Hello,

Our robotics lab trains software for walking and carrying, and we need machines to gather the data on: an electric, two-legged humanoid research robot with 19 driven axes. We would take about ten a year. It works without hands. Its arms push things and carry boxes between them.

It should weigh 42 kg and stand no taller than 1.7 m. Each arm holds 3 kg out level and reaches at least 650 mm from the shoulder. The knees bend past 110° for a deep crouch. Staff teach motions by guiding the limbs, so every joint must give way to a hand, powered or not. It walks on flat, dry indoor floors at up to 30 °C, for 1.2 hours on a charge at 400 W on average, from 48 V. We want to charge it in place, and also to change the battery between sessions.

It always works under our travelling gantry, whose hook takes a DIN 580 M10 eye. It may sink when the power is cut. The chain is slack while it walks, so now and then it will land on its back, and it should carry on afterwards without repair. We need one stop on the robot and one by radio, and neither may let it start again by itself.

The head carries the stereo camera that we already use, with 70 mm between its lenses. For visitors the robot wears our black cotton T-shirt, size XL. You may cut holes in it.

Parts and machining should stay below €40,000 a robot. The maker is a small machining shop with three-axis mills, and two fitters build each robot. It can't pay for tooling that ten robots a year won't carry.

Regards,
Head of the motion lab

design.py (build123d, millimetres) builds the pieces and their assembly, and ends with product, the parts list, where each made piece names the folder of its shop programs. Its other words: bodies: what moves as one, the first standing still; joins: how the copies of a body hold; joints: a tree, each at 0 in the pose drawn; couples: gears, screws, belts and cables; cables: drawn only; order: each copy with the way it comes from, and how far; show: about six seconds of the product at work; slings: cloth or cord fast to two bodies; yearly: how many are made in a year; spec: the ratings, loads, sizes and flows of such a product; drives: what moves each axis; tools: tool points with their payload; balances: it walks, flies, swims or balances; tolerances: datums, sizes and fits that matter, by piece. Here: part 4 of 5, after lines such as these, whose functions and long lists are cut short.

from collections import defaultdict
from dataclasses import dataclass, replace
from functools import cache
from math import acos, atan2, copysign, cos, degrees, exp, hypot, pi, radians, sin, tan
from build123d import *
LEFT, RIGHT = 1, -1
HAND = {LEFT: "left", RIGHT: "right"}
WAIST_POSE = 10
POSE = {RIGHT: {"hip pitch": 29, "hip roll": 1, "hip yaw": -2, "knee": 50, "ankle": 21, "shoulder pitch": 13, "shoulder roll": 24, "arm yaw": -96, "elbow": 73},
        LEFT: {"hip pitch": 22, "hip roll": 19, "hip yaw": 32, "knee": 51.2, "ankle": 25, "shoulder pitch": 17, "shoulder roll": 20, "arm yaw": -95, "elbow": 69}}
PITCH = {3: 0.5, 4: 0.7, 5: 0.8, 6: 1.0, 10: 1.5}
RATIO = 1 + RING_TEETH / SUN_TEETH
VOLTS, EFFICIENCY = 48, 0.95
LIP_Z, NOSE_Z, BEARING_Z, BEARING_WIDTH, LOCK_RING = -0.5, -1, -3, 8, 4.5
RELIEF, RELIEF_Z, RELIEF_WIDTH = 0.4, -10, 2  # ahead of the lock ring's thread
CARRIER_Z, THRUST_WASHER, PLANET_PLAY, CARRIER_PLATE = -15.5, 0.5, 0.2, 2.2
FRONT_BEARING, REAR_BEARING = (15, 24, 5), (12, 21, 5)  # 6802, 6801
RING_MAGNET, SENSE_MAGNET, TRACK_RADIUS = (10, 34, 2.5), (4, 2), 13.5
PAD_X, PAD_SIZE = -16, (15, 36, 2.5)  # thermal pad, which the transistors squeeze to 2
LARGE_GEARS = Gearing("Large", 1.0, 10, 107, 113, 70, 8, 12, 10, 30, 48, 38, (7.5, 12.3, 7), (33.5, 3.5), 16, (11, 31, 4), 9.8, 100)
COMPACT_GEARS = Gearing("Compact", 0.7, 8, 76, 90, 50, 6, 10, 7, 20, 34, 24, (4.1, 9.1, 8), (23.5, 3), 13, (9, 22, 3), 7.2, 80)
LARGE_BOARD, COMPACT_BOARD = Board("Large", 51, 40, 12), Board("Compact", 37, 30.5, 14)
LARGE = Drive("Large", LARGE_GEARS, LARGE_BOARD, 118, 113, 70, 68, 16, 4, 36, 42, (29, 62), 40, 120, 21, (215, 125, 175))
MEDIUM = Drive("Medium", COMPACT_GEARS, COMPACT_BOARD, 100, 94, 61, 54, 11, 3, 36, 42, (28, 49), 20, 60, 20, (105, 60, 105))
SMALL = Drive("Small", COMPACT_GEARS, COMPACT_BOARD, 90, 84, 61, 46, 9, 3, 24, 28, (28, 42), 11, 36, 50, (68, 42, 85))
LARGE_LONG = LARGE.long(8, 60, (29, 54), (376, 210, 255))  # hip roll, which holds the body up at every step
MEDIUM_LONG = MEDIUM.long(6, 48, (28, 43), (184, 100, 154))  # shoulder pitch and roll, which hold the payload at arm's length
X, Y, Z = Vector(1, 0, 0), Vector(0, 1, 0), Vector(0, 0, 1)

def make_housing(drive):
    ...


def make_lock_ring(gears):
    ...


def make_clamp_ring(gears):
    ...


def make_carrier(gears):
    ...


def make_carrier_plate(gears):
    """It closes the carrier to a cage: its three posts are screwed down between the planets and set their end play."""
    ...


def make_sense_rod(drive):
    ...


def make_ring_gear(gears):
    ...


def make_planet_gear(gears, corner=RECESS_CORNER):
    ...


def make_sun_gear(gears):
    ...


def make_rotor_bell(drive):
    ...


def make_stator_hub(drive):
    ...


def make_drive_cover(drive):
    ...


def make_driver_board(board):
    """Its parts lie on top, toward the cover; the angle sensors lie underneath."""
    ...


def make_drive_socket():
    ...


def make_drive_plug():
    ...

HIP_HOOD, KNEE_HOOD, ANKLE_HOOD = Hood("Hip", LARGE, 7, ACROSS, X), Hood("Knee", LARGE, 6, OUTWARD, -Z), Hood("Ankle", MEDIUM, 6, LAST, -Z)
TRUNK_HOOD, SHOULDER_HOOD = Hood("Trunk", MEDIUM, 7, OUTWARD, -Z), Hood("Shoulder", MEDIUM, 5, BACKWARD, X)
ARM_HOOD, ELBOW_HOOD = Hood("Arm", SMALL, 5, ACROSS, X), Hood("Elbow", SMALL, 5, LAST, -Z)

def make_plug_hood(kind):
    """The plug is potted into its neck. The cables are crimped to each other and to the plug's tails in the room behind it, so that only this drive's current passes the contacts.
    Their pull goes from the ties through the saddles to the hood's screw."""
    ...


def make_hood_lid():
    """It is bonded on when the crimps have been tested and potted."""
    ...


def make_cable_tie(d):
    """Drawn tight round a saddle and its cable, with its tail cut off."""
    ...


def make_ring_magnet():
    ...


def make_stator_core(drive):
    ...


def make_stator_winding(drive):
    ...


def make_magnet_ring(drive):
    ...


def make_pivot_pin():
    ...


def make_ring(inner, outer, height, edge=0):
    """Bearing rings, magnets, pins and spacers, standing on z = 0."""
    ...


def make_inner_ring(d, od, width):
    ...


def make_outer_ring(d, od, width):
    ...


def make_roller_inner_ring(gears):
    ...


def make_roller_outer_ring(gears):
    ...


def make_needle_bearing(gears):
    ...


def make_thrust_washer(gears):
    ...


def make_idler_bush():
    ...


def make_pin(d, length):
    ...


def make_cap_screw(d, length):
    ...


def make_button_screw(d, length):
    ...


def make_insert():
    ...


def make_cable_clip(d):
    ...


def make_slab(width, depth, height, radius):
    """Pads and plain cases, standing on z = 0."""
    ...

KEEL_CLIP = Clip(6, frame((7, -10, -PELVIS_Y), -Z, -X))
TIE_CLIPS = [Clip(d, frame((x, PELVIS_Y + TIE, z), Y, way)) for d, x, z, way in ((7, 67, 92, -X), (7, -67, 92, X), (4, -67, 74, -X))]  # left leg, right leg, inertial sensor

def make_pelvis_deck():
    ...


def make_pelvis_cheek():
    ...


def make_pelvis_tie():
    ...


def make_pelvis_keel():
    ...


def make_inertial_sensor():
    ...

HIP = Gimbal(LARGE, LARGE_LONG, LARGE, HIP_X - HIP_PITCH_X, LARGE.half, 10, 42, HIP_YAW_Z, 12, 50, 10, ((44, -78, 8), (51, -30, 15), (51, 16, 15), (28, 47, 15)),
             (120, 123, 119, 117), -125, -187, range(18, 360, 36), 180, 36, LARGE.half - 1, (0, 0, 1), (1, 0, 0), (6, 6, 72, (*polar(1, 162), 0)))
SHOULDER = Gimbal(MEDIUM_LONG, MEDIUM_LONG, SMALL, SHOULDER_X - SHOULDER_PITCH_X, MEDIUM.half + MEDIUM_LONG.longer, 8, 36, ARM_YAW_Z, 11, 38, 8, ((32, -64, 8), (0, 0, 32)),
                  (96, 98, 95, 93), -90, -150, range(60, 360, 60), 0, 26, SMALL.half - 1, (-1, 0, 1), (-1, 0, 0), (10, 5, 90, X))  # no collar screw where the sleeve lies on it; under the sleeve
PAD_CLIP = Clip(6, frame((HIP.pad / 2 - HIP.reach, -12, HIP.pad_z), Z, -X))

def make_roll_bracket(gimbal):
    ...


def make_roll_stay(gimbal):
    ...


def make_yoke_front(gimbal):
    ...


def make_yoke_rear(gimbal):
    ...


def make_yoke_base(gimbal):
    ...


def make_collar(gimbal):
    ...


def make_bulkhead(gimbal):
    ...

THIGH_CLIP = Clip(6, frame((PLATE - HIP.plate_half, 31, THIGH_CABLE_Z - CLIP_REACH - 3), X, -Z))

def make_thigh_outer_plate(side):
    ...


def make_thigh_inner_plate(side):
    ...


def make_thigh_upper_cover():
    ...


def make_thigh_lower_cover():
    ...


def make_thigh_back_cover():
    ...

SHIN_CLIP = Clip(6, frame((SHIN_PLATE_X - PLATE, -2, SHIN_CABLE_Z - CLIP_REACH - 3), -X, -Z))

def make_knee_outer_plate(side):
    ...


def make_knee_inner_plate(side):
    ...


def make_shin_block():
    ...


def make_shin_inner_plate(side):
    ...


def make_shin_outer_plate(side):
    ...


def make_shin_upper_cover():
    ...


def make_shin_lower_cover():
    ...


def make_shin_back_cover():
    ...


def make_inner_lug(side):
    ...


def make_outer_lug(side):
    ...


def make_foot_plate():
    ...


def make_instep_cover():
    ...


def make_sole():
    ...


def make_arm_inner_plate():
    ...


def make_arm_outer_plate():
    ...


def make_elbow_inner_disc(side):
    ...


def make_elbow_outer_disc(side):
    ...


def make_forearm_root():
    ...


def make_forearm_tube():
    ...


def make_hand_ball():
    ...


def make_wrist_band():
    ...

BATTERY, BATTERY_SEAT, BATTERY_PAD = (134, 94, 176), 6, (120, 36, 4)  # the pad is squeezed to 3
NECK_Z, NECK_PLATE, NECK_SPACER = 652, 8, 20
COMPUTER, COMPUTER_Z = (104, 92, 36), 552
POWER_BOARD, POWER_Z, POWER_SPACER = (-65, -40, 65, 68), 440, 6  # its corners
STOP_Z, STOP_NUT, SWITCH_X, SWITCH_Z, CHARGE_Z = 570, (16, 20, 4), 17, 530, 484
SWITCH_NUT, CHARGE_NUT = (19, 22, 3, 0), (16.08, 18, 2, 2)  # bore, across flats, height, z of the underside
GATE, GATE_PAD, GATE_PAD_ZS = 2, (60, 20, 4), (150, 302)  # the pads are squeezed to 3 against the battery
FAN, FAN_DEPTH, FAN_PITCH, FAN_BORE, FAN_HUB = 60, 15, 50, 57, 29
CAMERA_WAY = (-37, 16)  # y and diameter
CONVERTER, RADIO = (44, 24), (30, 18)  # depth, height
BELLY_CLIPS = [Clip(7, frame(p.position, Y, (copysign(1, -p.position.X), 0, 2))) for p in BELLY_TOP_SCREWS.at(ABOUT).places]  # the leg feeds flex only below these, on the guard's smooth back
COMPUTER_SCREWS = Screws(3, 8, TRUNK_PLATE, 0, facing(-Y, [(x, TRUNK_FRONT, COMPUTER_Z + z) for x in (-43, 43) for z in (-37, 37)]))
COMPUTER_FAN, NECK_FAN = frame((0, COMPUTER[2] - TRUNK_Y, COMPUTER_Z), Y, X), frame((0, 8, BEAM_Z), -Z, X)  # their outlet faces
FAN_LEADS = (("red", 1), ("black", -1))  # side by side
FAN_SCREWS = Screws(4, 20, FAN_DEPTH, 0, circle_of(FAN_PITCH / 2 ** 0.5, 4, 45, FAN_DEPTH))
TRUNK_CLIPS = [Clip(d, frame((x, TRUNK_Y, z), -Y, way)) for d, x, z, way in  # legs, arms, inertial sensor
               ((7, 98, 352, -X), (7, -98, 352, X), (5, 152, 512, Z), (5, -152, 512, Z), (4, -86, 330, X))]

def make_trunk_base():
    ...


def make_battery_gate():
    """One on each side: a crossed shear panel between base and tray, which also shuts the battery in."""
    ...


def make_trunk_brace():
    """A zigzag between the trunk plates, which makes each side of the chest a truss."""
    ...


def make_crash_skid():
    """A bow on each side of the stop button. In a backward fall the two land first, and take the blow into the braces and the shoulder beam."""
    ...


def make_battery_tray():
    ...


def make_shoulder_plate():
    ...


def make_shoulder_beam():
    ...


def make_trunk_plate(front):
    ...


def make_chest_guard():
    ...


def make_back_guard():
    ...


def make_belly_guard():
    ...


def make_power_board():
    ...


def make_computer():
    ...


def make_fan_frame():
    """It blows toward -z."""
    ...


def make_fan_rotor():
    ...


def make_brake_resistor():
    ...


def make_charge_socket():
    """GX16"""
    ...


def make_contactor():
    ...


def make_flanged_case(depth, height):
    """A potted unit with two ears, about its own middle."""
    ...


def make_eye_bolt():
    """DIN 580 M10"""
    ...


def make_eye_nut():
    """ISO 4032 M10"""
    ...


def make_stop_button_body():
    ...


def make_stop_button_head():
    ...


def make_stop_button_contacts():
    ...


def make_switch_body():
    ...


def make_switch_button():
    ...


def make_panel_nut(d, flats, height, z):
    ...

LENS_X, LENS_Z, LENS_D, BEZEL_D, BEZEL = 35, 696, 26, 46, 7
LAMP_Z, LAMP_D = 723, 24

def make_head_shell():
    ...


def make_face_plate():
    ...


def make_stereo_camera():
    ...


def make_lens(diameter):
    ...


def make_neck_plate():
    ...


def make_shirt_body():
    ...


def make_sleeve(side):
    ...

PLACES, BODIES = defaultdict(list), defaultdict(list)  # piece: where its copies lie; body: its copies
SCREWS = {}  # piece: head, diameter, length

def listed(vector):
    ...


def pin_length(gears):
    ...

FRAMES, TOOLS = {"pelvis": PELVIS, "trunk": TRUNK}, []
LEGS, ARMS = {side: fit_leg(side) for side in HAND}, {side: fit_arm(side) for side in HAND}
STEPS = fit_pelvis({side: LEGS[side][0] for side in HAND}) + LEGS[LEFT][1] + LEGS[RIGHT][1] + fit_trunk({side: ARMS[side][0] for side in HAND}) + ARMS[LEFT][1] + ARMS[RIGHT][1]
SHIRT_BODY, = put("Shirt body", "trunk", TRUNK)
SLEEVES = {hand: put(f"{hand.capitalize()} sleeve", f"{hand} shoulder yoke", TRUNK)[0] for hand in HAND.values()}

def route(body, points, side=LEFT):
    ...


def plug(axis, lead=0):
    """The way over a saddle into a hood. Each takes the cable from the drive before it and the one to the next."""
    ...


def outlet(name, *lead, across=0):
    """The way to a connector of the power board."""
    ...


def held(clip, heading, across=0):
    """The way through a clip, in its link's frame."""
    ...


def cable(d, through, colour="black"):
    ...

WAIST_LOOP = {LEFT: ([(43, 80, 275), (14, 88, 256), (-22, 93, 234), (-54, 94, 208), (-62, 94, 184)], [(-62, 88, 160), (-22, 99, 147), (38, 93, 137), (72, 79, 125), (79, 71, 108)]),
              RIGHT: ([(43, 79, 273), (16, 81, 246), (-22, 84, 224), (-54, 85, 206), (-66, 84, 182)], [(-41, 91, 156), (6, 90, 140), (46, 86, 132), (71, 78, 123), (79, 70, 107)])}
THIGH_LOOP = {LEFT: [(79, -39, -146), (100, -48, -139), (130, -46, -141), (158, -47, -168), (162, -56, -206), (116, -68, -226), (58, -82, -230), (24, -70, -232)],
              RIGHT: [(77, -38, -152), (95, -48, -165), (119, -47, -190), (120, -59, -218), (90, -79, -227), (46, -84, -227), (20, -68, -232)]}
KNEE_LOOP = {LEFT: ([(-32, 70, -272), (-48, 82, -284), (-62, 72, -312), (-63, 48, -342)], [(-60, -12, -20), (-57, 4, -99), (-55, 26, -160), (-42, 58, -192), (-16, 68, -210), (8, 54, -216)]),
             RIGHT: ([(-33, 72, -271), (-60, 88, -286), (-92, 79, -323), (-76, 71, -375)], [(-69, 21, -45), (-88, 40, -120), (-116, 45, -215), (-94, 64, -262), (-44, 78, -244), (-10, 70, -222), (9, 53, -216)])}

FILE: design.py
def leg_cables(side):
    hand, (upper, lower) = HAND[side], WAIST_LOOP[side]
    way = lambda link, *points: route(link if link in FRAMES else f"{hand} {link}", points, side)
    end = lambda name, lead=0: plug(f"{hand} {name}", lead * side)
    start = lambda name, lead: end(name, lead)[::-1]
    feed = (outlet(f"{hand} leg")[::-1] + way("trunk", (57, -2, 426), (78, -12, 419), (101, 8, 400), (108, 46, 374), *held(TRUNK_CLIPS[0], -Z), (113, 50, 327), (112, 57, 309), (102, 70, 299), (87, 77, 297),
                                              *held(BELLY_CLIPS[0], -X), *upper) + way("pelvis", *lower, *held(TIE_CLIPS[0], -Z)))
    drop = way("pelvis", (22, 88, 4), (22, 78, -21)) + end("hip pitch", -1)
    to_hip = ([feed + way("pelvis", (73, 70, 66), (56, 89, 53), (32, 102, 63), (12, 93, 69)) + plug("waist", 1), plug("waist", -1)[::-1] + way("pelvis", (-5, 88, 66), (0, 100, 48), (13, 97, 26)) + drop]
              if side == LEFT else [feed + way("pelvis", (69, 71, 59), (42, 89, 40)) + drop])
    runs = [start("hip pitch", 1) + way("pelvis", (21, 25, -71), (19, 11, -69), *held(KEEL_CLIP, -Y), (21, -32, -61), (40, -56, -65), (70, -78, -48), (94, -88, -10), (99, -83, 38)) +
            way("hip", (-60, -80, 64), (-59, -56, 67), (-59, -33, 50), *held(PAD_CLIP, Y), (-57, 9, 48), (-50, 24, 61), (-36, 30, 70)) + end("hip roll", -1),
            start("hip roll", 1) + way("hip", (36, 39, 71), (41, 56, 67), (26, 74, 61), (-12, 69, 59), (-42, 61, 48), (-56, 51, 24), *held(HIP.stay_clip, -Z), (-56, 55, -25)) +
            way("hip yoke", (-47, 80, -47), (-22, 122, -51), (-3, 147, -90)) +
            way("thigh", (38, 118, -127), (31, 78, -138), (32, 61, -158), *held(HIP.collar_clip, -Z), (32, 60, -202), (46, 57, -216), (64, 52, -214), (74, 46, -193), (71, 45, -169), (72, 36, -155)) + end("hip yaw", -1),
            start("hip yaw", 1) + way("thigh", *THIGH_LOOP[side], (12, -42, -235), (0, -20, -256), (-14, -8, -286), (-22, -3, -310)) + end("knee", -1),
            start("knee", 1) + way("thigh", (-24, 5, -301), (-25, 6, -283), (-26, 16, -273), *held(THIGH_CLIP, Y), (-27, 53, -269), *KNEE_LOOP[side][0]) +
            way("shin", *KNEE_LOOP[side][1], (17, 35, -216), (21, 18, -214), *held(SHIN_CLIP, -Y), (21, -20, -220), (20, -28, -231)) + end("ankle")]
    return [cable(7, run) for run in to_hip] + [cable(6, run) for run in runs]


def arm_cables(side):
    hand = HAND[side]
    way = lambda link, *points: route(link if link in FRAMES else f"{hand} {link}", points, side)
    end = lambda name, lead=0: plug(f"{hand} {name}", lead * side)
    start = lambda name, lead: end(name, lead)[::-1]
    runs = [outlet(f"{hand} arm")[::-1] + way("trunk", (66, 2, 457), (102, -4, 464), (126, -5, 482)) + end("shoulder pitch", 1),
            start("shoulder pitch", -1) + way("trunk", (129, 12, 486), (124, 26, 480), (124, 42, 490), (134, 48, 500), *held(TRUNK_CLIPS[2], X), (171, 45, 493), (183, 28, 469), (187, 15, 442), (193, 34, 421), (199, 59, 435), (201, 66, 482)) +
            way("shoulder", (-54, 58, -52), (-51, 45, -19), *held(SHOULDER.stay_clip, Z, 2.5), (-49, 47, 20), (-47, 45, 32)) + end("shoulder roll", -1),
            start("shoulder roll", 1) + way("shoulder", (-40, 45, 40), (-42, 49, 26), (-44, 44, 13), *held(SHOULDER.stay_clip, -Z, -2.5), (-43, 46, -23)) +
            way("shoulder yoke", (-48, 52, -58), (-54, 37, -101), (-37, 44, -115), (-17, 54, -108), (14, 54, -98), (42, 37, -94), (53, 16, -106)) +
            way("upper arm", (-11, 53, -128), *held(SHOULDER.collar_clip, -Z), (-12, 52, -161), (-26, 48, -173), (-44, 43, -167), (-50, 43, -146), (-52, 37, -133)) + end("arm yaw", 1),
            start("arm yaw", -1) + way("upper arm", (-56, -35, -132), (-51, -41, -150), (-47, -18, -180), (-28, -2, -203), (4, 0, -236), (17, 0, -262)) + end("elbow")]
    return [cable(5, run) for run in runs]


def trunk_cables():
    way = lambda *points: route("trunk", points)
    return [cable(8, outlet("battery", (-67, -14, 278), (-85, -15, 285), (-100, -20, 318), (-92, -32, 356), (-58, -32, 384), (-24, -14, 407))),
            cable(4.5, outlet("contactor", (-48, -9, 382), (-47, -7, 396), (-44, 4, 408), across=-3.6), "red"),
            cable(4.5, outlet("contactor", (-48, 9, 382), (-45, 5, 395), (-38, 9, 407), across=3.6), "red"),
            cable(3, outlet("coil", (-28, 0, 354), (-17, -8, 362), (-10, -28, 396), (-20, -22, 436), (-24, 0, 468))),
            cable(3, outlet("mirror contact", (-28, 0, 362), (-19, 0, 368), (-5, -12, 398), (-8, -14, 446), (-4, 0, 480))),
            cable(3.5, outlet("converter", (-SWITCH_X - 4.75, 47, SWITCH_Z), (-23, 30, 526), (-30, 6, 504), (-39, 4, 480))),
            cable(3.5, way((-SWITCH_X, 47, SWITCH_Z), (-14, 24, 522), (2, -6, 498), (14, -24, 440), (20, -26, 384), (20, -26, 348))),
            cable(3.5, way((40, -26, 348), (42, -30, 420), (36, -42, 480), (36, -44, 506))),
            cable(3, way((44, -2, 348), (44, 3, 361), (44, 23, 359), (44, 28, 342))),
            cable(3, outlet("radio stop", (20, 28, 342), (18, 22, 370), (6, 0, 420), (-7, 2, 463))),
            cable(3, outlet("stop button", (4.4, 50, STOP_Z - 6.5), (5, 32, 554), (5, 10, 514), (9, 6, 482))),
            cable(3, outlet("start button", (SWITCH_X, 47, SWITCH_Z), (SWITCH_X, 24, 528), (15, 10, 512))),
            cable(3, outlet("charge", (0, 69, CHARGE_Z), (0, 62, 494), (0, 60, 507), (-1, 47, 516), (-10, 30, 514), (-34, 14, 506), (-48, 10, 494))),
            cable(3.5, outlet("brake resistor", (35, -46, 402), (46, -38, 403), (42, -16, 414), (27, 4, 426), across=2.5), "red"),
            cable(3.5, outlet("brake resistor", (-35, -46, 402), (-46, -45, 414), (-36, -42, 431), (-4, -34, 432), (14, -8, 430), across=-2.5), "red"),
            cable(3, outlet("stop signal", (-10, -44, 506), (-6, -38, 492), (16, -20, 490), (33, 2, 487))),
            *[cable(1.4, way(*[(x, y, COMPUTER_Z + d) for x, y in ((FAN / 2, -12), (40, -9), (47, -12), (48, -18))]), colour) for colour, d in FAN_LEADS],
            *[cable(1.4, way((FAN / 2, d - 6, 616), (41 + d / 2, d - 10, 615), (47 + d, -22, 608), (48 + d, -26, 598)), colour) for colour, d in FAN_LEADS],
            cable(5, outlet("computer", (20, -44, 506), (22, -38, 484), (30, -10, 474))),
            cable(4, way((0, -44, 598), (0, CAMERA_WAY[0], 628), (0, -27, 662), (0, -34, 690), (0, -50, 703), (0, -64, 705))),
            cable(4, way((-30, -44, 506), (-40, -30, 470), (-74, 4, 416), (-94, 34, 364), (-96, 49, 344), *held(TRUNK_CLIPS[4], -Z), (-98, 49, 298), (-97, 53, 272), (-88, 70, 248), (-48, 77, 230), (4, 77, 210), (36, 77, 186)) +
                  route("pelvis", [(24, 82, 152), (-4, 82, 130), (-38, 76, 118), (-55, 68, 96), *held(TIE_CLIPS[2], -Z), (-52, 69, 57), (-36, 73, 50), (-11, 73, 50)]))]


CABLES = trunk_cables() + [one for side in HAND for one in leg_cables(side) + arm_cables(side)]


# ---------------------------------------------------------------- at work
def move(seconds, waist, left, right):
    """To a stance, given as each side's nine angles from the straight stance."""
    angles = {f"{HAND[side]} {name}": round(angle - POSE[side][name], 1) for side, stance in ((LEFT, left), (RIGHT, right)) for name, angle in zip(POSE[side], stance)}
    return {"move": {"waist": waist - WAIST_POSE, **angles}, "seconds": seconds}


STANDING, STEPPING = (29, 4, 0, 51, 22), (75, 10, 15, 118, 30)
DRAWN = {side: tuple(POSE[side].values()) for side in HAND}
HANDS_OFF, FORWARD, BACK, WAVING = (26, 36, -80, 65), (45, 26, -45, 85), (-12, 28, -45, 40), (65, 42, -60, 95)
SHOW = [move(0.8, WAIST_POSE, DRAWN[LEFT][:5] + HANDS_OFF, DRAWN[RIGHT][:5] + HANDS_OFF),
        move(1.2, 25, STEPPING + BACK, STANDING + FORWARD),
        move(0.8, 0, STANDING + HANDS_OFF[:2] + FORWARD[2:], STANDING + HANDS_OFF[:2] + FORWARD[2:]),
        move(1.2, -20, STANDING + FORWARD, STEPPING + BACK),
        move(1.2, -20, STANDING + WAVING, STANDING + FORWARD),
        move(1.2, WAIST_POSE, DRAWN[LEFT][:5] + HANDS_OFF, DRAWN[RIGHT][:5] + HANDS_OFF),
        move(0.8, WAIST_POSE, DRAWN[LEFT], DRAWN[RIGHT])]


# ---------------------------------------------------------------- list of pieces
ANODISED, BRIGHT = ("aluminium 6061-T6", "#15151b anodised"), ("aluminium 7075-T6", "aluminium")
GEAR_STEEL, TOUGH_STEEL = ("case-hardening steel 16MnCr5", "steel"), ("alloy steel 42CrMo4", "steel")
STAINLESS, CIRCUIT = ("stainless steel 303", "stainless steel"), ("FR4", "green plastic")
NYLON, YELLOW_NYLON, RUBBER = ("PA12", "#15151b plastic"), ("PA12", "#d8c27a plastic"), ("rubber", "black rubber")


def made(stuff, *names):
    return {name: {"folder": name.lower().replace(" ", "_"), "material": stuff[0], "finish": stuff[1]} for name in names}


def bought(name, material, finish, grams, **more):
    return {"bought": name, "material": material, "finish": finish, "grams": grams, **more}


def thread(male, d, pitch, start, end):
    return {"male": male, "d": d, "pitch": pitch, "from": listed(start), "to": listed(end)}


SHIRT = "cotton T-shirt, size XL, black"
STOP_BUTTON = "latching mushroom stop switch for a 16 mm hole, 2 NC, 5 A"
MAIN_SWITCH = "panel push button 19 mm, latching, flush, 5 A, for 60 V DC"
START_SWITCH = "panel push button 19 mm, momentary, flush, 5 A, for 60 V DC"
CHARGE_SOCKET = "GX aviation connector, 16 mm panel socket, 2 pins, 125 V, 7 A"
AXIAL_FAN = "axial fan 60 x 60 x 15, 12 V 1.5 W, 28 m3/h"
CAMERA = "stereo camera module, 70 mm base, 5 V USB, with 1 W LED lamp"
PIECES = {
    **made(ANODISED, "Large housing", "Large stator hub", "Large drive cover", "Medium housing", "Medium stator hub", "Medium drive cover", "Small housing", "Small stator hub",
           "Small drive cover", "Pelvis deck", "Pelvis cheek", "Pelvis tie", "Pelvis keel", "Hip roll bracket", "Hip roll stay", "Hip yoke front", "Hip yoke rear", "Hip yoke base",
           "Hip collar", "Hip bulkhead", "Shoulder roll bracket", "Shoulder roll stay", "Shoulder yoke front", "Shoulder yoke rear", "Shoulder yoke base", "Shoulder collar",
           "Shoulder bulkhead", "Left thigh outer plate", "Right thigh outer plate", "Left thigh inner plate", "Right thigh inner plate", "Left knee outer plate", "Right knee outer plate",
           "Left knee inner plate", "Right knee inner plate", "Left shin inner plate", "Right shin inner plate", "Left shin outer plate", "Right shin outer plate", "Left inner lug",
           "Right inner lug", "Left outer lug", "Right outer lug", "Left elbow inner disc", "Right elbow inner disc", "Left elbow outer disc", "Right elbow outer disc", "Shin block",
           "Foot plate", "Arm inner plate", "Arm outer plate", "Forearm root", "Forearm tube", "Trunk base", "Battery tray", "Battery gate", "Shoulder plate", "Shoulder beam", "Neck plate",
           "Trunk front plate", "Trunk back plate", "Trunk brace", "Crash skid", "Large long housing", "Large long stator hub", "Medium long housing", "Medium long stator hub"),
    **made(BRIGHT, "Large rotor bell", "Medium rotor bell", "Small rotor bell", "Large carrier", "Large clamp ring", "Large lock ring", "Compact carrier", "Compact clamp ring",
           "Compact lock ring", "Large carrier plate", "Compact carrier plate", "Large long rotor bell", "Medium long rotor bell"),
    **made(TOUGH_STEEL, "Large ring gear", "Compact ring gear"),
    **made(GEAR_STEEL, "Large planet gear", "Large sun gear", "Compact planet gear", "Compact sun gear"),
    **made(CIRCUIT, "Large driver board", "Compact driver board", "Power board"),
    **made(STAINLESS, "Pivot pin", "Large sense rod", "Compact sense rod", "Large long sense rod", "Medium long sense rod"),
    **made(NYLON, "Thigh upper cover", "Thigh lower cover", "Thigh back cover", "Shin upper cover", "Shin lower cover", "Shin back cover", "Hand ball", "Chest guard", "Back guard",
           "Belly guard", "Head shell", "Face plate", "Instep cover", "Hip plug hood", "Knee plug hood", "Ankle plug hood", "Trunk plug hood", "Shoulder plug hood", "Arm plug hood",
           "Elbow plug hood", "Hood lid"),
    **made(YELLOW_NYLON, "Wrist band"),
    **made(RUBBER, "Sole"),
    **{name: {"bought": f"{'ISO4762' if head == 'Cap' else 'ISO7380'} M{d}x{length}", "finish": "zinc steel"} for name, (head, d, length) in SCREWS.items()},
    **{name: {"bought": name.replace("Pin", "ISO2338")} for name in PLACES if name.startswith("Pin ")},
    **{f"{name} bearing {ring} ring": {"bought": f"BEARING {number}"} for name, number in (("Front rotor", 6802), ("Rear rotor", 6801)) for ring in ("inner", "outer")},
    "Insert": {"bought": "INSERT M3x4"},
    "Idler bush": bought("flanged composite bush 15 x 17 x 9, flange 23, steel-backed PTFE", "steel", "steel", 4.8),
    "Sense magnet": bought("encoder magnet 4 x 2, N35H, magnetised across its diameter", "NdFeB", "nickel", 0.2),
    "Ring magnet": bought("axial nonius code disc 34 x 10 x 2.5, two magnetic tracks of 32 and 31 pole pairs on a steel carrier", "ferrite", "black plastic", 5),
    "Thermal pad": bought("thermal gap pad 36 x 15 x 2.5, 6 W/mK", "silicone", "grey rubber", 3.8),
    "Drive socket": bought("XT30 (2+2) board socket, right angle, 30 A peak", "PA6", "black plastic", 2),
    "Drive plug": bought("XT30 (2+2) cable plug, 30 A peak", "PA6", "black plastic", 2),
    "Battery": bought("lithium-ion battery pack 13S4P, 48 V 12 Ah, 60 A, with BMS, thermistor and 60 A fuse", "ABS", "black plastic", 2700),
    "Battery pad": bought("foam pad 120 x 36 x 4, self-adhesive", "foam", "black rubber", 3),
    "Gate pad": bought("foam pad 60 x 20 x 4, self-adhesive", "foam", "black rubber", 1),
    **{f"Cable clip {d}": bought(f"nylon P-clip {d} mm, 10 wide, M4, black", "PA6", "black plastic", round(0.35 + 0.05 * d, 2), flexible=True) for d in (4, 5, 6, 7, 10)},
    **{f"Cable tie {d}": bought("cable tie 2.5 x 100, nylon, 80 N", "PA6", "black plastic", 0.2, flexible=True) for d in (5, 6, 7)},
    "Charge socket": bought(CHARGE_SOCKET, "zinc alloy", "nickel", 11.7, threads=[thread(True, 16, 1, (0, 0, 0), (0, 0, 11.5))]),
    "Charge socket nut": bought(CHARGE_SOCKET, "brass", "nickel", 1.4, threads=[thread(False, 16, 1, (0, 0, CHARGE_NUT[3]), (0, 0, sum(CHARGE_NUT[2:])))]),
    "Fan frame": bought(AXIAL_FAN, "PBT", "black plastic", 24.4),
    "Fan rotor": bought(AXIAL_FAN, "PBT", "black plastic", 16.8),
    "Brake resistor": bought("aluminium-housed wirewound resistor 3.3 ohm 50 W", "aluminium", "#b89a40 anodised", 32),
    "Contactor": bought("DC contactor 100 A 72 V, coil 48 V 3 W, with NC mirror contact", "PA6", "black plastic", 140),
    "Converter": bought("DC-DC converter, 36 to 72 V in, 12 V 10 A out", "aluminium", "aluminium", 110),
    "Radio stop": bought("radio stop receiver 12 V, 2 contacts 5 A, closed only while its link is alive", "ABS", "grey plastic", 35),
    "Computer": bought("embedded computer 12 V 40 W, 4 CAN FD ports, USB, Wi-Fi, digital input, 2 fan outputs", "aluminium", "dark grey paint", 330,
                       threads=[thread(False, s.d, PITCH[s.d], p.position, (p * Pos(0, 0, -8)).position) for s in (COMPUTER_SCREWS, FAN_SCREWS.at(COMPUTER_FAN)) for p in s.mouths]),
    "Inertial sensor": bought("inertial measurement unit, 6 axes, 5 V USB", "aluminium", "#c0501e paint", 15),
    "Stereo camera": bought(CAMERA, "FR4", "black plastic", 35),
    "Camera lens": bought(CAMERA, "glass", "#101c50 plastic", 4),
    "Lamp lens": bought(CAMERA, "PC", "#eaffd8 plastic", 2),
    "Eye bolt": bought("eye bolt DIN580 M10, 230 kg, steel C15E, zinc-plated", "forged steel C15E", "zinc steel", 93, threads=[thread(True, 10, 1.5, (0, 0, -17), (0, 0, 0))]),
    "Eye nut": {"bought": "ISO4032 M10"},
    "Neck spacer": bought("aluminium round spacer M4 x 20, plain, outside 8", "aluminium", "aluminium", 1.9),
    "Board spacer": bought("aluminium round spacer M3 x 6, plain, outside 6", "aluminium", "aluminium", 0.3),
    "Stop button body": bought(STOP_BUTTON, "PA6", "yellow plastic", 5, threads=[thread(True, 16, 1, (0, 0, -9.5), (0, 0, -0.5))]),
    "Stop button head": bought(STOP_BUTTON, "PC", "red plastic", 6),
    "Stop button nut": bought(STOP_BUTTON, "PA6", "black plastic", 1.5, threads=[thread(False, 16, 1, (0, 0, 0), (0, 0, STOP_NUT[2]))]),
    "Stop button contacts": bought(STOP_BUTTON, "PA6", "black plastic", 5),
    "Shirt body": bought(SHIRT, "fabric", "#0d0d16 fabric", 130),
    "Left sleeve": bought(SHIRT, "fabric", "#0d0d16 fabric", 35),
    "Right sleeve": bought(SHIRT, "fabric", "#0d0d16 fabric", 35),
}
for name, switch in (("Main switch", MAIN_SWITCH), ("Start switch", START_SWITCH)):
    PIECES[f"{name} body"] = bought(switch, "stainless steel 304", "stainless steel", 21.6, threads=[thread(True, 19, 1, (0, 0, 0), (0, 0, -16))])
    PIECES[f"{name} button"] = bought(switch, "stainless steel 304", "stainless steel", 3.6)
    PIECES[f"{name} nut"] = bought(switch, "brass", "nickel", 4.2, threads=[thread(False, 19, 1, (0, 0, 0), (0, 0, SWITCH_NUT[2]))])
SIZES = (LARGE, LARGE_LONG, MEDIUM, MEDIUM_LONG, SMALL)
for drive in SIZES:
    motor = f"frameless outer-rotor motor {drive.rotor_od} x {drive.stack}, {drive.slots} slots, {drive.poles} poles, 48 V, {drive.rated / RATIO / EFFICIENCY:.1f} N m rated, {drive.peak / RATIO / EFFICIENCY:.1f} N m peak, with winding thermistor"
    for part, stuff, grams in zip(("stator core", "stator winding", "magnet ring"), (("electrical steel", "steel"), ("copper", "copper"), ("steel", "nickel")), drive.grams):
        PIECES[f"{drive.name} {part}"] = bought(motor, *stuff, grams)
    gears = drive.gearing
    PIECES[f"{drive.name} housing"]["threads"] = [thread(False, gears.lock_thread, 1, (0, 0, CARRIER_Z), (0, 0, RELIEF_Z - RELIEF_WIDTH))]
for gears in (LARGE_GEARS, COMPACT_GEARS):
    for ring in ("inner", "outer"):
        PIECES[f"{gears.name} roller {ring} ring"] = bought(f"crossed roller bearing {gears.journal} x {gears.bearing_od} x {BEARING_WIDTH}, sealed, clearance 0 to 15 um, {gears.bearing_kn} kN", "bearing steel", "steel", gears.bearing_grams / 2)
    PIECES[f"{gears.name} needle bearing"] = bought(f"drawn cup needle bearing HK{gears.pin:02}{gears.face:02}, {gears.pin} x {gears.needle_od} x {gears.face}", "steel", "steel", round(0.04 * gears.pin * gears.face, 1))
    length = pin_length(gears)  # the needles run on these pins
    PIECES[f"Planet pin {gears.pin}x{length}"] = bought(f"dowel pin ISO 8734 {gears.pin} m6 x {length}, hardened to 60 HRC and ground", "bearing steel", "steel", round(0.0061 * gears.pin ** 2 * length, 1))
    PIECES[f"{gears.name} thrust washer"] = bought(f"thrust washer {gears.pin} x {gears.washer} x {THRUST_WASHER}, hardened and polished", "spring steel", "steel", round(0.0061 * (gears.washer ** 2 - gears.pin ** 2) * THRUST_WASHER, 1))
    PIECES[f"{gears.name} lock ring"]["threads"] = [thread(True, gears.lock_thread, 1, (0, 0, BEARING_Z - BEARING_WIDTH), (0, 0, BEARING_Z - BEARING_WIDTH - LOCK_RING))]


if __name__ == "__main__":
    large_housing = make_housing(LARGE)
    large_stator_hub = make_stator_hub(LARGE)
    large_drive_cover = make_drive_cover(LARGE)
    large_rotor_bell = make_rotor_bell(LARGE)
    large_stator_core = make_stator_core(LARGE)
    large_stator_winding = make_stator_winding(LARGE)
    large_magnet_ring = make_magnet_ring(LARGE)
    medium_housing = make_housing(MEDIUM)
    medium_stator_hub = make_stator_hub(MEDIUM)
    medium_drive_cover = make_drive_cover(MEDIUM)
    medium_rotor_bell = make_rotor_bell(MEDIUM)
    medium_stator_core = make_stator_core(MEDIUM)
    medium_stator_winding = make_stator_winding(MEDIUM)
    medium_magnet_ring = make_magnet_ring(MEDIUM)
    small_housing = make_housing(SMALL)
    small_stator_hub = make_stator_hub(SMALL)
    small_drive_cover = make_drive_cover(SMALL)
    small_rotor_bell = make_rotor_bell(SMALL)
    small_stator_core = make_stator_core(SMALL)
    small_stator_winding = make_stator_winding(SMALL)
    small_magnet_ring = make_magnet_ring(SMALL)
    large_long_housing = make_housing(LARGE_LONG)
    large_long_stator_hub = make_stator_hub(LARGE_LONG)
    large_long_rotor_bell = make_rotor_bell(LARGE_LONG)
    large_long_stator_core = make_stator_core(LARGE_LONG)
    large_long_stator_winding = make_stator_winding(LARGE_LONG)
    large_long_magnet_ring = make_magnet_ring(LARGE_LONG)
    large_long_sense_rod = make_sense_rod(LARGE_LONG)
    medium_long_housing = make_housing(MEDIUM_LONG)
    medium_long_stator_hub = make_stator_hub(MEDIUM_LONG)
    medium_long_rotor_bell = make_rotor_bell(MEDIUM_LONG)
    medium_long_stator_core = make_stator_core(MEDIUM_LONG)
    medium_long_stator_winding = make_stator_winding(MEDIUM_LONG)
    medium_long_magnet_ring = make_magnet_ring(MEDIUM_LONG)
    medium_long_sense_rod = make_sense_rod(MEDIUM_LONG)
    hip_plug_hood = make_plug_hood(HIP_HOOD)
    knee_plug_hood = make_plug_hood(KNEE_HOOD)
    ankle_plug_hood = make_plug_hood(ANKLE_HOOD)
    trunk_plug_hood = make_plug_hood(TRUNK_HOOD)
    shoulder_plug_hood = make_plug_hood(SHOULDER_HOOD)
    arm_plug_hood = make_plug_hood(ARM_HOOD)
    elbow_plug_hood = make_plug_hood(ELBOW_HOOD)
    hood_lid = make_hood_lid()
    crash_skid = make_crash_skid()
    cable_tie_5 = make_cable_tie(5)
    cable_tie_6 = make_cable_tie(6)
    cable_tie_7 = make_cable_tie(7)
    large_carrier = make_carrier(LARGE_GEARS)
    large_clamp_ring = make_clamp_ring(LARGE_GEARS)
    large_lock_ring = make_lock_ring(LARGE_GEARS)
    large_carrier_plate = make_carrier_plate(LARGE_GEARS)
    large_ring_gear = make_ring_gear(LARGE_GEARS)
    large_planet_gear = make_planet_gear(LARGE_GEARS)
    large_sun_gear = make_sun_gear(LARGE_GEARS)
    large_driver_board = make_driver_board(LARGE_BOARD)
    large_roller_inner_ring = make_roller_inner_ring(LARGE_GEARS)
    large_roller_outer_ring = make_roller_outer_ring(LARGE_GEARS)
    large_needle_bearing = make_needle_bearing(LARGE_GEARS)
    large_thrust_washer = make_thrust_washer(LARGE_GEARS)
    large_sense_rod = make_sense_rod(LARGE)
    compact_carrier = make_carrier(COMPACT_GEARS)
    compact_clamp_ring = make_clamp_ring(COMPACT_GEARS)
    compact_lock_ring = make_lock_ring(COMPACT_GEARS)
    compact_carrier_plate = make_carrier_plate(COMPACT_GEARS)
    compact_ring_gear = make_ring_gear(COMPACT_GEARS)
    compact_planet_gear = make_planet_gear(COMPACT_GEARS)
    compact_sun_gear = make_sun_gear(COMPACT_GEARS)
    compact_driver_board = make_driver_board(COMPACT_BOARD)
    compact_roller_inner_ring = make_roller_inner_ring(COMPACT_GEARS)
    compact_roller_outer_ring = make_roller_outer_ring(COMPACT_GEARS)
    compact_needle_bearing = make_needle_bearing(COMPACT_GEARS)
    compact_thrust_washer = make_thrust_washer(COMPACT_GEARS)
    compact_sense_rod = make_sense_rod(MEDIUM)
    front_rotor_bearing_inner_ring = make_inner_ring(*FRONT_BEARING)
    front_rotor_bearing_outer_ring = make_outer_ring(*FRONT_BEARING)
    rear_rotor_bearing_inner_ring = make_inner_ring(*REAR_BEARING)
    rear_rotor_bearing_outer_ring = make_outer_ring(*REAR_BEARING)
    idler_bush = make_idler_bush()
    ring_magnet = make_ring_magnet()
    sense_magnet = make_ring(0, *SENSE_MAGNET, 0.2)
    thermal_pad = make_slab(*PAD_SIZE, 1)
    drive_socket = make_drive_socket()
    drive_plug = make_drive_plug()
    pivot_pin = make_pivot_pin()
    pelvis_deck = make_pelvis_deck()
    pelvis_cheek = make_pelvis_cheek()
    pelvis_tie = make_pelvis_tie()
    pelvis_keel = make_pelvis_keel()
    hip_roll_bracket = make_roll_bracket(HIP)
    hip_roll_stay = make_roll_stay(HIP)
    hip_yoke_front = make_yoke_front(HIP)
    hip_yoke_rear = make_yoke_rear(HIP)
    hip_yoke_base = make_yoke_base(HIP)
    hip_collar = make_collar(HIP)
    hip_bulkhead = make_bulkhead(HIP)
    shoulder_roll_bracket = make_roll_bracket(SHOULDER)
    shoulder_roll_stay = make_roll_stay(SHOULDER)
    shoulder_yoke_front = make_yoke_front(SHOULDER)
    shoulder_yoke_rear = make_yoke_rear(SHOULDER)
    shoulder_yoke_base = make_yoke_base(SHOULDER)
    shoulder_collar = make_collar(SHOULDER)
    shoulder_bulkhead = make_bulkhead(SHOULDER)
    left_thigh_outer_plate = make_thigh_outer_plate(LEFT)
    right_thigh_outer_plate = make_thigh_outer_plate(RIGHT)
    left_thigh_inner_plate = make_thigh_inner_plate(LEFT)
    right_thigh_inner_plate = make_thigh_inner_plate(RIGHT)
    left_knee_outer_plate = make_knee_outer_plate(LEFT)
    right_knee_outer_plate = make_knee_outer_plate(RIGHT)
    left_knee_inner_plate = make_knee_inner_plate(LEFT)
    right_knee_inner_plate = make_knee_inner_plate(RIGHT)
    left_shin_inner_plate = make_shin_inner_plate(LEFT)
    right_shin_inner_plate = make_shin_inner_plate(RIGHT)
    left_shin_outer_plate = make_shin_outer_plate(LEFT)
    right_shin_outer_plate = make_shin_outer_plate(RIGHT)
    left_inner_lug = make_inner_lug(LEFT)
    right_inner_lug = make_inner_lug(RIGHT)
    left_outer_lug = make_outer_lug(LEFT)
    right_outer_lug = make_outer_lug(RIGHT)
    left_elbow_inner_disc = make_elbow_inner_disc(LEFT)
    right_elbow_inner_disc = make_elbow_inner_disc(RIGHT)
    left_elbow_outer_disc = make_elbow_outer_disc(LEFT)
    right_elbow_outer_disc = make_elbow_outer_disc(RIGHT)
    shin_block = make_shin_block()
    foot_plate = make_foot_plate()
    instep_cover = make_instep_cover()
    arm_inner_plate = make_arm_inner_plate()
    arm_outer_plate = make_arm_outer_plate()
    forearm_root = make_forearm_root()
    forearm_tube = make_forearm_tube()
    trunk_base = make_trunk_base()
    battery_tray = make_battery_tray()
    battery_gate = make_battery_gate()
    shoulder_plate = make_shoulder_plate()
    shoulder_beam = make_shoulder_beam()
    neck_plate = make_neck_plate()
    trunk_front_plate = make_trunk_plate(True)
    trunk_back_plate = make_trunk_plate(False)
    trunk_brace = make_trunk_brace()
    thigh_upper_cover = make_thigh_upper_cover()
    thigh_lower_cover = make_thigh_lower_cover()
    thigh_back_cover = make_thigh_back_cover()
    shin_upper_cover = make_shin_upper_cover()
    shin_lower_cover = make_shin_lower_cover()
    shin_back_cover = make_shin_back_cover()
    hand_ball = make_hand_ball()
    chest_guard = make_chest_guard()
    back_guard = make_back_guard()
    belly_guard = make_belly_guard()
    head_shell = make_head_shell()
    face_plate = make_face_plate()
    wrist_band = make_wrist_band()
    sole = make_sole()
    power_board = make_power_board()
    inertial_sensor = make_inertial_sensor()
    computer = make_computer()
    contactor = make_contactor()
    eye_bolt = make_eye_bolt()
    eye_nut = make_eye_nut()
    stop_button_body = make_stop_button_body()
    stop_button_head = make_stop_button_head()
    stop_button_contacts = make_stop_button_contacts()
    main_switch_body = make_switch_body()
    main_switch_button = make_switch_button()
    main_switch_nut = make_panel_nut(*SWITCH_NUT)
    start_switch_body = make_switch_body()
    start_switch_button = make_switch_button()
    start_switch_nut = make_panel_nut(*SWITCH_NUT)
    charge_socket = make_charge_socket()
    charge_socket_nut = make_panel_nut(*CHARGE_NUT)
    fan_frame = make_fan_frame()
    fan_rotor = make_fan_rotor()
    brake_resistor = make_brake_resistor()
    stereo_camera = make_stereo_camera()
    shirt_body = make_shirt_body()
    stop_button_nut = make_ring(*STOP_NUT)
    battery = make_slab(*BATTERY, 8)
    gate_pad = make_slab(*GATE_PAD, 2)
    battery_pad = make_slab(*BATTERY_PAD, 4)
    converter = make_flanged_case(*CONVERTER)

    radio_stop = make_flanged_case(*RADIO)
    camera_lens = make_lens(LENS_D)
    lamp_lens = make_lens(LAMP_D)
    neck_spacer = make_ring(4.3, 8, NECK_SPACER)
    board_spacer = make_ring(3.2, 6, POWER_SPACER)
    insert = make_insert()
    left_sleeve = make_sleeve(LEFT)
    right_sleeve = make_sleeve(RIGHT)
    cable_clip_10 = make_cable_clip(10)
    cable_clip_4 = make_cable_clip(4)
    cable_clip_5 = make_cable_clip(5)
    cable_clip_6 = make_cable_clip(6)
    cable_clip_7 = make_cable_clip(7)
    pin_2x5 = make_pin(2, 5)
    pin_4x8 = make_pin(4, 8)
    pin_5x10 = make_pin(5, 10)
    planet_pin_6x22 = make_pin(6, 22)
    planet_pin_8x24 = make_pin(8, 24)
    button_screw_m4x8 = make_button_screw(4, 8)
    button_screw_m4x10 = make_button_screw(4, 10)
    button_screw_m4x12 = make_button_screw(4, 12)
    button_screw_m4x16 = make_button_screw(4, 16)
    button_screw_m4x20 = make_button_screw(4, 20)
    button_screw_m4x25 = make_button_screw(4, 25)
    cap_screw_m3x5 = make_cap_screw(3, 5)
    cap_screw_m3x6 = make_cap_screw(3, 6)
    cap_screw_m3x8 = make_cap_screw(3, 8)
    cap_screw_m3x12 = make_cap_screw(3, 12)
    cap_screw_m3x20 = make_cap_screw(3, 20)
    cap_screw_m4x8 = make_cap_screw(4, 8)
    cap_screw_m4x10 = make_cap_screw(4, 10)
    cap_screw_m4x12 = make_cap_screw(4, 12)
    cap_screw_m4x16 = make_cap_screw(4, 16)
    cap_screw_m4x20 = make_cap_screw(4, 20)
    cap_screw_m4x35 = make_cap_screw(4, 35)
    cap_screw_m5x12 = make_cap_screw(5, 12)
    cap_screw_m5x16 = make_cap_screw(5, 16)
    cap_screw_m5x20 = make_cap_screw(5, 20)
    cap_screw_m6x16 = make_cap_screw(6, 16)
    assembly = Compound(children=[
        *[place * large_housing for place in PLACES["Large housing"]],  # Large housing
        *[place * large_stator_hub for place in PLACES["Large stator hub"]],  # Large stator hub
        *[place * large_drive_cover for place in PLACES["Large drive cover"]],  # Large drive cover
        *[place * large_rotor_bell for place in PLACES["Large rotor bell"]],  # Large rotor bell
        *[place * large_stator_core for place in PLACES["Large stator core"]],  # Large stator core
        *[place * large_stator_winding for place in PLACES["Large stator winding"]],  # Large stator winding
        *[place * large_magnet_ring for place in PLACES["Large magnet ring"]],  # Large magnet ring
        *[place * medium_housing for place in PLACES["Medium housing"]],  # Medium housing
        *[place * medium_stator_hub for place in PLACES["Medium stator hub"]],  # Medium stator hub
        *[place * medium_drive_cover for place in PLACES["Medium drive cover"]],  # Medium drive cover
        *[place * medium_rotor_bell for place in PLACES["Medium rotor bell"]],  # Medium rotor bell
        *[place * medium_stator_core for place in PLACES["Medium stator core"]],  # Medium stator core
        *[place * medium_stator_winding for place in PLACES["Medium stator winding"]],  # Medium stator winding
        *[place * medium_magnet_ring for place in PLACES["Medium magnet ring"]],  # Medium magnet ring
        *[place * small_housing for place in PLACES["Small housing"]],  # Small housing
        *[place * small_stator_hub for place in PLACES["Small stator hub"]],  # Small stator hub
        *[place * small_drive_cover for place in PLACES["Small drive cover"]],  # Small drive cover
        *[place * small_rotor_bell for place in PLACES["Small rotor bell"]],  # Small rotor bell
        *[place * small_stator_core for place in PLACES["Small stator core"]],  # Small stator core
        *[place * small_stator_winding for place in PLACES["Small stator winding"]],  # Small stator winding
        *[place * small_magnet_ring for place in PLACES["Small magnet ring"]],  # Small magnet ring
        *[place * large_long_housing for place in PLACES["Large long housing"]],  # Large long housing
        *[place * large_long_stator_hub for place in PLACES["Large long stator hub"]],  # Large long stator hub
        *[place * large_long_rotor_bell for place in PLACES["Large long rotor bell"]],  # Large long rotor bell
        *[place * large_long_stator_core for place in PLACES["Large long stator core"]],  # Large long stator core
        *[place * large_long_stator_winding for place in PLACES["Large long stator winding"]],  # Large long stator winding
        *[place * large_long_magnet_ring for place in PLACES["Large long magnet ring"]],  # Large long magnet ring
        *[place * large_long_sense_rod for place in PLACES["Large long sense rod"]],  # Large long sense rod
        *[place * medium_long_housing for place in PLACES["Medium long housing"]],  # Medium long housing
        *[place * medium_long_stator_hub for place in PLACES["Medium long stator hub"]],  # Medium long stator hub
        *[place * medium_long_rotor_bell for place in PLACES["Medium long rotor bell"]],  # Medium long rotor bell
        *[place * medium_long_stator_core for place in PLACES["Medium long stator core"]],  # Medium long stator core
        *[place * medium_long_stator_winding for place in PLACES["Medium long stator winding"]],  # Medium long stator winding
        *[place * medium_long_magnet_ring for place in PLACES["Medium long magnet ring"]],  # Medium long magnet ring
        *[place * medium_long_sense_rod for place in PLACES["Medium long sense rod"]],  # Medium long sense rod
        *[place * hip_plug_hood for place in PLACES["Hip plug hood"]],  # Hip plug hood
        *[place * knee_plug_hood for place in PLACES["Knee plug hood"]],  # Knee plug hood
        *[place * ankle_plug_hood for place in PLACES["Ankle plug hood"]],  # Ankle plug hood
        *[place * trunk_plug_hood for place in PLACES["Trunk plug hood"]],  # Trunk plug hood
        *[place * shoulder_plug_hood for place in PLACES["Shoulder plug hood"]],  # Shoulder plug hood
        *[place * arm_plug_hood for place in PLACES["Arm plug hood"]],  # Arm plug hood
        *[place * elbow_plug_hood for place in PLACES["Elbow plug hood"]],  # Elbow plug hood
        *[place * hood_lid for place in PLACES["Hood lid"]],  # Hood lid
        *[place * crash_skid for place in PLACES["Crash skid"]],  # Crash skid
        *[place * cable_tie_5 for place in PLACES["Cable tie 5"]],  # Cable tie 5
        *[place * cable_tie_6 for place in PLACES["Cable tie 6"]],  # Cable tie 6
        *[place * cable_tie_7 for place in PLACES["Cable tie 7"]],  # Cable tie 7
        *[place * large_carrier for place in PLACES["Large carrier"]],  # Large carrier
        *[place * large_clamp_ring for place in PLACES["Large clamp ring"]],  # Large clamp ring
        *[place * large_lock_ring for place in PLACES["Large lock ring"]],  # Large lock ring
        *[place * large_carrier_plate for place in PLACES["Large carrier plate"]],  # Large carrier plate
        *[place * large_ring_gear for place in PLACES["Large ring gear"]],  # Large ring gear
        *[place * large_planet_gear for place in PLACES["Large planet gear"]],  # Large planet gear
        *[place * large_sun_gear for place in PLACES["Large sun gear"]],  # Large sun gear
        *[place * large_driver_board for place in PLACES["Large driver board"]],  # Large driver board
        *[place * large_roller_inner_ring for place in PLACES["Large roller inner ring"]],  # Large roller inner ring
        *[place * large_roller_outer_ring for place in PLACES["Large roller outer ring"]],  # Large roller outer ring
        *[place * large_needle_bearing for place in PLACES["Large needle bearing"]],  # Large needle bearing
        *[place * large_thrust_washer for place in PLACES["Large thrust washer"]],  # Large thrust washer
        *[place * large_sense_rod for place in PLACES["Large sense rod"]],  # Large sense rod
        *[place * compact_carrier for place in PLACES["Compact carrier"]],  # Compact carrier
        *[place * compact_clamp_ring for place in PLACES["Compact clamp ring"]],  # Compact clamp ring
        *[place * compact_lock_ring for place in PLACES["Compact lock ring"]],  # Compact lock ring
        *[place * compact_carrier_plate for place in PLACES["Compact carrier plate"]],  # Compact carrier plate
        *[place * compact_ring_gear for place in PLACES["Compact ring gear"]],  # Compact ring gear
        *[place * compact_planet_gear for place in PLACES["Compact planet gear"]],  # Compact planet gear
        *[place * compact_sun_gear for place in PLACES["Compact sun gear"]],  # Compact sun gear
        *[place * compact_driver_board for place in PLACES["Compact driver board"]],  # Compact driver board
        *[place * compact_roller_inner_ring for place in PLACES["Compact roller inner ring"]],  # Compact roller inner ring
        *[place * compact_roller_outer_ring for place in PLACES["Compact roller outer ring"]],  # Compact roller outer ring
        *[place * compact_needle_bearing for place in PLACES["Compact needle bearing"]],  # Compact needle bearing
        *[place * compact_thrust_washer for place in PLACES["Compact thrust washer"]],  # Compact thrust washer
        *[place * compact_sense_rod for place in PLACES["Compact sense rod"]],  # Compact sense rod
        *[place * front_rotor_bearing_inner_ring for place in PLACES["Front rotor bearing inner ring"]],  # Front rotor bearing inner ring
        *[place * front_rotor_bearing_outer_ring for place in PLACES["Front rotor bearing outer ring"]],  # Front rotor bearing outer ring
        *[place * rear_rotor_bearing_inner_ring for place in PLACES["Rear rotor bearing inner ring"]],  # Rear rotor bearing inner ring
        *[place * rear_rotor_bearing_outer_ring for place in PLACES["Rear rotor bearing outer ring"]],  # Rear rotor bearing outer ring
        *[place * idler_bush for place in PLACES["Idler bush"]],  # Idler bush
        *[place * ring_magnet for place in PLACES["Ring magnet"]],  # Ring magnet
        *[place * sense_magnet for place in PLACES["Sense magnet"]],  # Sense magnet
        *[place * thermal_pad for place in PLACES["Thermal pad"]],  # Thermal pad
        *[place * drive_socket for place in PLACES["Drive socket"]],  # Drive socket
        *[place * drive_plug for place in PLACES["Drive plug"]],  # Drive plug
        *[place * pivot_pin for place in PLACES["Pivot pin"]],  # Pivot pin
        *[place * pelvis_deck for place in PLACES["Pelvis deck"]],  # Pelvis deck
        *[place * pelvis_cheek for place in PLACES["Pelvis cheek"]],  # Pelvis cheek
        *[place * pelvis_tie for place in PLACES["Pelvis tie"]],  # Pelvis tie
        *[place * pelvis_keel for place in PLACES["Pelvis keel"]],  # Pelvis keel
        *[place * hip_roll_bracket for place in PLACES["Hip roll bracket"]],  # Hip roll bracket
        *[place * hip_roll_stay for place in PLACES["Hip roll stay"]],  # Hip roll stay
        *[place * hip_yoke_front for place in PLACES["Hip yoke front"]],  # Hip yoke front
        *[place * hip_yoke_rear for place in PLACES["Hip yoke rear"]],  # Hip yoke rear
        *[place * hip_yoke_base for place in PLACES["Hip yoke base"]],  # Hip yoke base
        *[place * hip_collar for place in PLACES["Hip collar"]],  # Hip collar
        *[place * hip_bulkhead for place in PLACES["Hip bulkhead"]],  # Hip bulkhead
        *[place * shoulder_roll_bracket for place in PLACES["Shoulder roll bracket"]],  # Shoulder roll bracket
        *[place * shoulder_roll_stay for place in PLACES["Shoulder roll stay"]],  # Shoulder roll stay
        *[place * shoulder_yoke_front for place in PLACES["Shoulder yoke front"]],  # Shoulder yoke front
        *[place * shoulder_yoke_rear for place in PLACES["Shoulder yoke rear"]],  # Shoulder yoke rear
        *[place * shoulder_yoke_base for place in PLACES["Shoulder yoke base"]],  # Shoulder yoke base
        *[place * shoulder_collar for place in PLACES["Shoulder collar"]],  # Shoulder collar
        *[place * shoulder_bulkhead for place in PLACES["Shoulder bulkhead"]],  # Shoulder bulkhead
        *[place * left_thigh_outer_plate for place in PLACES["Left thigh outer plate"]],  # Left thigh outer plate
        *[place * right_thigh_outer_plate for place in PLACES["Right thigh outer plate"]],  # Right thigh outer plate
        *[place * left_thigh_inner_plate for place in PLACES["Left thigh inner plate"]],  # Left thigh inner plate
        *[place * right_thigh_inner_plate for place in PLACES["Right thigh inner plate"]],  # Right thigh inner plate
        *[place * left_knee_outer_plate for place in PLACES["Left knee outer plate"]],  # Left knee outer plate
        *[place * right_knee_outer_plate for place in PLACES["Right knee outer plate"]],  # Right knee outer plate
        *[place * left_knee_inner_plate for place in PLACES["Left knee inner plate"]],  # Left knee inner plate
        *[place * right_knee_inner_plate for place in PLACES["Right knee inner plate"]],  # Right knee inner plate
        *[place * left_shin_inner_plate for place in PLACES["Left shin inner plate"]],  # Left shin inner plate
        *[place * right_shin_inner_plate for place in PLACES["Right shin inner plate"]],  # Right shin inner plate
        *[place * left_shin_outer_plate for place in PLACES["Left shin outer plate"]],  # Left shin outer plate
        *[place * right_shin_outer_plate for place in PLACES["Right shin outer plate"]],  # Right shin outer plate
        *[place * left_inner_lug for place in PLACES["Left inner lug"]],  # Left inner lug
        *[place * right_inner_lug for place in PLACES["Right inner lug"]],  # Right inner lug
        *[place * left_outer_lug for place in PLACES["Left outer lug"]],  # Left outer lug
        *[place * right_outer_lug for place in PLACES["Right outer lug"]],  # Right outer lug
        *[place * left_elbow_inner_disc for place in PLACES["Left elbow inner disc"]],  # Left elbow inner disc
        *[place * right_elbow_inner_disc for place in PLACES["Right elbow inner disc"]],  # Right elbow inner disc
        *[place * left_elbow_outer_disc for place in PLACES["Left elbow outer disc"]],  # Left elbow outer disc
        *[place * right_elbow_outer_disc for place in PLACES["Right elbow outer disc"]],  # Right elbow outer disc
        *[place * shin_block for place in PLACES["Shin block"]],  # Shin block
        *[place * foot_plate for place in PLACES["Foot plate"]],  # Foot plate
        *[place * instep_cover for place in PLACES["Instep cover"]],  # Instep cover
        *[place * arm_inner_plate for place in PLACES["Arm inner plate"]],  # Arm inner plate
        *[place * arm_outer_plate for place in PLACES["Arm outer plate"]],  # Arm outer plate
        *[place * forearm_root for place in PLACES["Forearm root"]],  # Forearm root
        *[place * forearm_tube for place in PLACES["Forearm tube"]],  # Forearm tube
        *[place * trunk_base for place in PLACES["Trunk base"]],  # Trunk base
        *[place * battery_tray for place in PLACES["Battery tray"]],  # Battery tray
        *[place * battery_gate for place in PLACES["Battery gate"]],  # Battery gate
        *[place * shoulder_plate for place in PLACES["Shoulder plate"]],  # Shoulder plate
        *[place * shoulder_beam for place in PLACES["Shoulder beam"]],  # Shoulder beam
        *[place * neck_plate for place in PLACES["Neck plate"]],  # Neck plate
        *[place * trunk_front_plate for place in PLACES["Trunk front plate"]],  # Trunk front plate
        *[place * trunk_back_plate for place in PLACES["Trunk back plate"]],  # Trunk back plate
        *[place * trunk_brace for place in PLACES["Trunk brace"]],  # Trunk brace
        *[place * thigh_upper_cover for place in PLACES["Thigh upper cover"]],  # Thigh upper cover
        *[place * thigh_lower_cover for place in PLACES["Thigh lower cover"]],  # Thigh lower cover
        *[place * thigh_back_cover for place in PLACES["Thigh back cover"]],  # Thigh back cover
        *[place * shin_upper_cover for place in PLACES["Shin upper cover"]],  # Shin upper cover
        *[place * shin_lower_cover for place in PLACES["Shin lower cover"]],  # Shin lower cover
        *[place * shin_back_cover for place in PLACES["Shin back cover"]],  # Shin back cover
        *[place * hand_ball for place in PLACES["Hand ball"]],  # Hand ball
        *[place * chest_guard for place in PLACES["Chest guard"]],  # Chest guard
        *[place * back_guard for place in PLACES["Back guard"]],  # Back guard
        *[place * belly_guard for place in PLACES["Belly guard"]],  # Belly guard
        *[place * head_shell for place in PLACES["Head shell"]],  # Head shell
        *[place * face_plate for place in PLACES["Face plate"]],  # Face plate
        *[place * wrist_band for place in PLACES["Wrist band"]],  # Wrist band
        *[place * sole for place in PLACES["Sole"]],  # Sole
        *[place * power_board for place in PLACES["Power board"]],  # Power board
        *[place * inertial_sensor for place in PLACES["Inertial sensor"]],  # Inertial sensor
        *[place * computer for place in PLACES["Computer"]],  # Computer
        *[place * contactor for place in PLACES["Contactor"]],  # Contactor
        *[place * eye_bolt for place in PLACES["Eye bolt"]],  # Eye bolt
        *[place * eye_nut for place in PLACES["Eye nut"]],  # Eye nut
        *[place * stop_button_body for place in PLACES["Stop button body"]],  # Stop button body
        *[place * stop_button_head for place in PLACES["Stop button head"]],  # Stop button head
        *[place * stop_button_contacts for place in PLACES["Stop button contacts"]],  # Stop button contacts
        *[place * main_switch_body for place in PLACES["Main switch body"]],  # Main switch body
        *[place * main_switch_button for place in PLACES["Main switch button"]],  # Main switch button
        *[place * main_switch_nut for place in PLACES["Main switch nut"]],  # Main switch nut
        *[place * start_switch_body for place in PLACES["Start switch body"]],  # Start switch body
        *[place * start_switch_button for place in PLACES["Start switch button"]],  # Start switch button
        *[place * start_switch_nut for place in PLACES["Start switch nut"]],  # Start switch nut
        *[place * charge_socket for place in PLACES["Charge socket"]],  # Charge socket
        *[place * charge_socket_nut for place in PLACES["Charge socket nut"]],  # Charge socket nut
        *[place * fan_frame for place in PLACES["Fan frame"]],  # Fan frame
        *[place * fan_rotor for place in PLACES["Fan rotor"]],  # Fan rotor
        *[place * brake_resistor for place in PLACES["Brake resistor"]],  # Brake resistor
        *[place * stereo_camera for place in PLACES["Stereo camera"]],  # Stereo camera
        *[place * shirt_body for place in PLACES["Shirt body"]],  # Shirt body
        *[place * stop_button_nut for place in PLACES["Stop button nut"]],  # Stop button nut
        *[place * battery for place in PLACES["Battery"]],  # Battery
        *[place * gate_pad for place in PLACES["Gate pad"]],  # Gate pad
        *[place * battery_pad for place in PLACES["Battery pad"]],  # Battery pad
        *[place * converter for place in PLACES["Converter"]],  # Converter
        *[place * radio_stop for place in PLACES["Radio stop"]],  # Radio stop
        *[place * camera_lens for place in PLACES["Camera lens"]],  # Camera lens
        *[place * lamp_lens for place in PLACES["Lamp lens"]],  # Lamp lens
        *[place * neck_spacer for place in PLACES["Neck spacer"]],  # Neck spacer
        *[place * board_spacer for place in PLACES["Board spacer"]],  # Board spacer
        *[place * insert for place in PLACES["Insert"]],  # Insert
        *[place * left_sleeve for place in PLACES["Left sleeve"]],  # Left sleeve
        *[place * right_sleeve for place in PLACES["Right sleeve"]],  # Right sleeve
        *[place * cable_clip_10 for place in PLACES["Cable clip 10"]],  # Cable clip 10
        *[place * cable_clip_4 for place in PLACES["Cable clip 4"]],  # Cable clip 4
        *[place * cable_clip_5 for place in PLACES["Cable clip 5"]],  # Cable clip 5
        *[place * cable_clip_6 for place in PLACES["Cable clip 6"]],  # Cable clip 6
        *[place * cable_clip_7 for place in PLACES["Cable clip 7"]],  # Cable clip 7
        *[place * pin_2x5 for place in PLACES["Pin 2x5"]],  # Pin 2x5
        *[place * pin_4x8 for place in PLACES["Pin 4x8"]],  # Pin 4x8
        *[place * pin_5x10 for place in PLACES["Pin 5x10"]],  # Pin 5x10
        *[place * planet_pin_6x22 for place in PLACES["Planet pin 6x22"]],  # Planet pin 6x22
        *[place * planet_pin_8x24 for place in PLACES["Planet pin 8x24"]],  # Planet pin 8x24
        *[place * button_screw_m4x8 for place in PLACES["Button screw M4x8"]],  # Button screw M4x8
        *[place * button_screw_m4x10 for place in PLACES["Button screw M4x10"]],  # Button screw M4x10
        *[place * button_screw_m4x12 for place in PLACES["Button screw M4x12"]],  # Button screw M4x12
        *[place * button_screw_m4x16 for place in PLACES["Button screw M4x16"]],  # Button screw M4x16
        *[place * button_screw_m4x20 for place in PLACES["Button screw M4x20"]],  # Button screw M4x20
        *[place * button_screw_m4x25 for place in PLACES["Button screw M4x25"]],  # Button screw M4x25
        *[place * cap_screw_m3x5 for place in PLACES["Cap screw M3x5"]],  # Cap screw M3x5
        *[place * cap_screw_m3x6 for place in PLACES["Cap screw M3x6"]],  # Cap screw M3x6
        *[place * cap_screw_m3x8 for place in PLACES["Cap screw M3x8"]],  # Cap screw M3x8
        *[place * cap_screw_m3x12 for place in PLACES["Cap screw M3x12"]],  # Cap screw M3x12
        *[place * cap_screw_m3x20 for place in PLACES["Cap screw M3x20"]],  # Cap screw M3x20
        *[place * cap_screw_m4x8 for place in PLACES["Cap screw M4x8"]],  # Cap screw M4x8
        *[place * cap_screw_m4x10 for place in PLACES["Cap screw M4x10"]],  # Cap screw M4x10
        *[place * cap_screw_m4x12 for place in PLACES["Cap screw M4x12"]],  # Cap screw M4x12
        *[place * cap_screw_m4x16 for place in PLACES["Cap screw M4x16"]],  # Cap screw M4x16
        *[place * cap_screw_m4x20 for place in PLACES["Cap screw M4x20"]],  # Cap screw M4x20
        *[place * cap_screw_m4x35 for place in PLACES["Cap screw M4x35"]],  # Cap screw M4x35
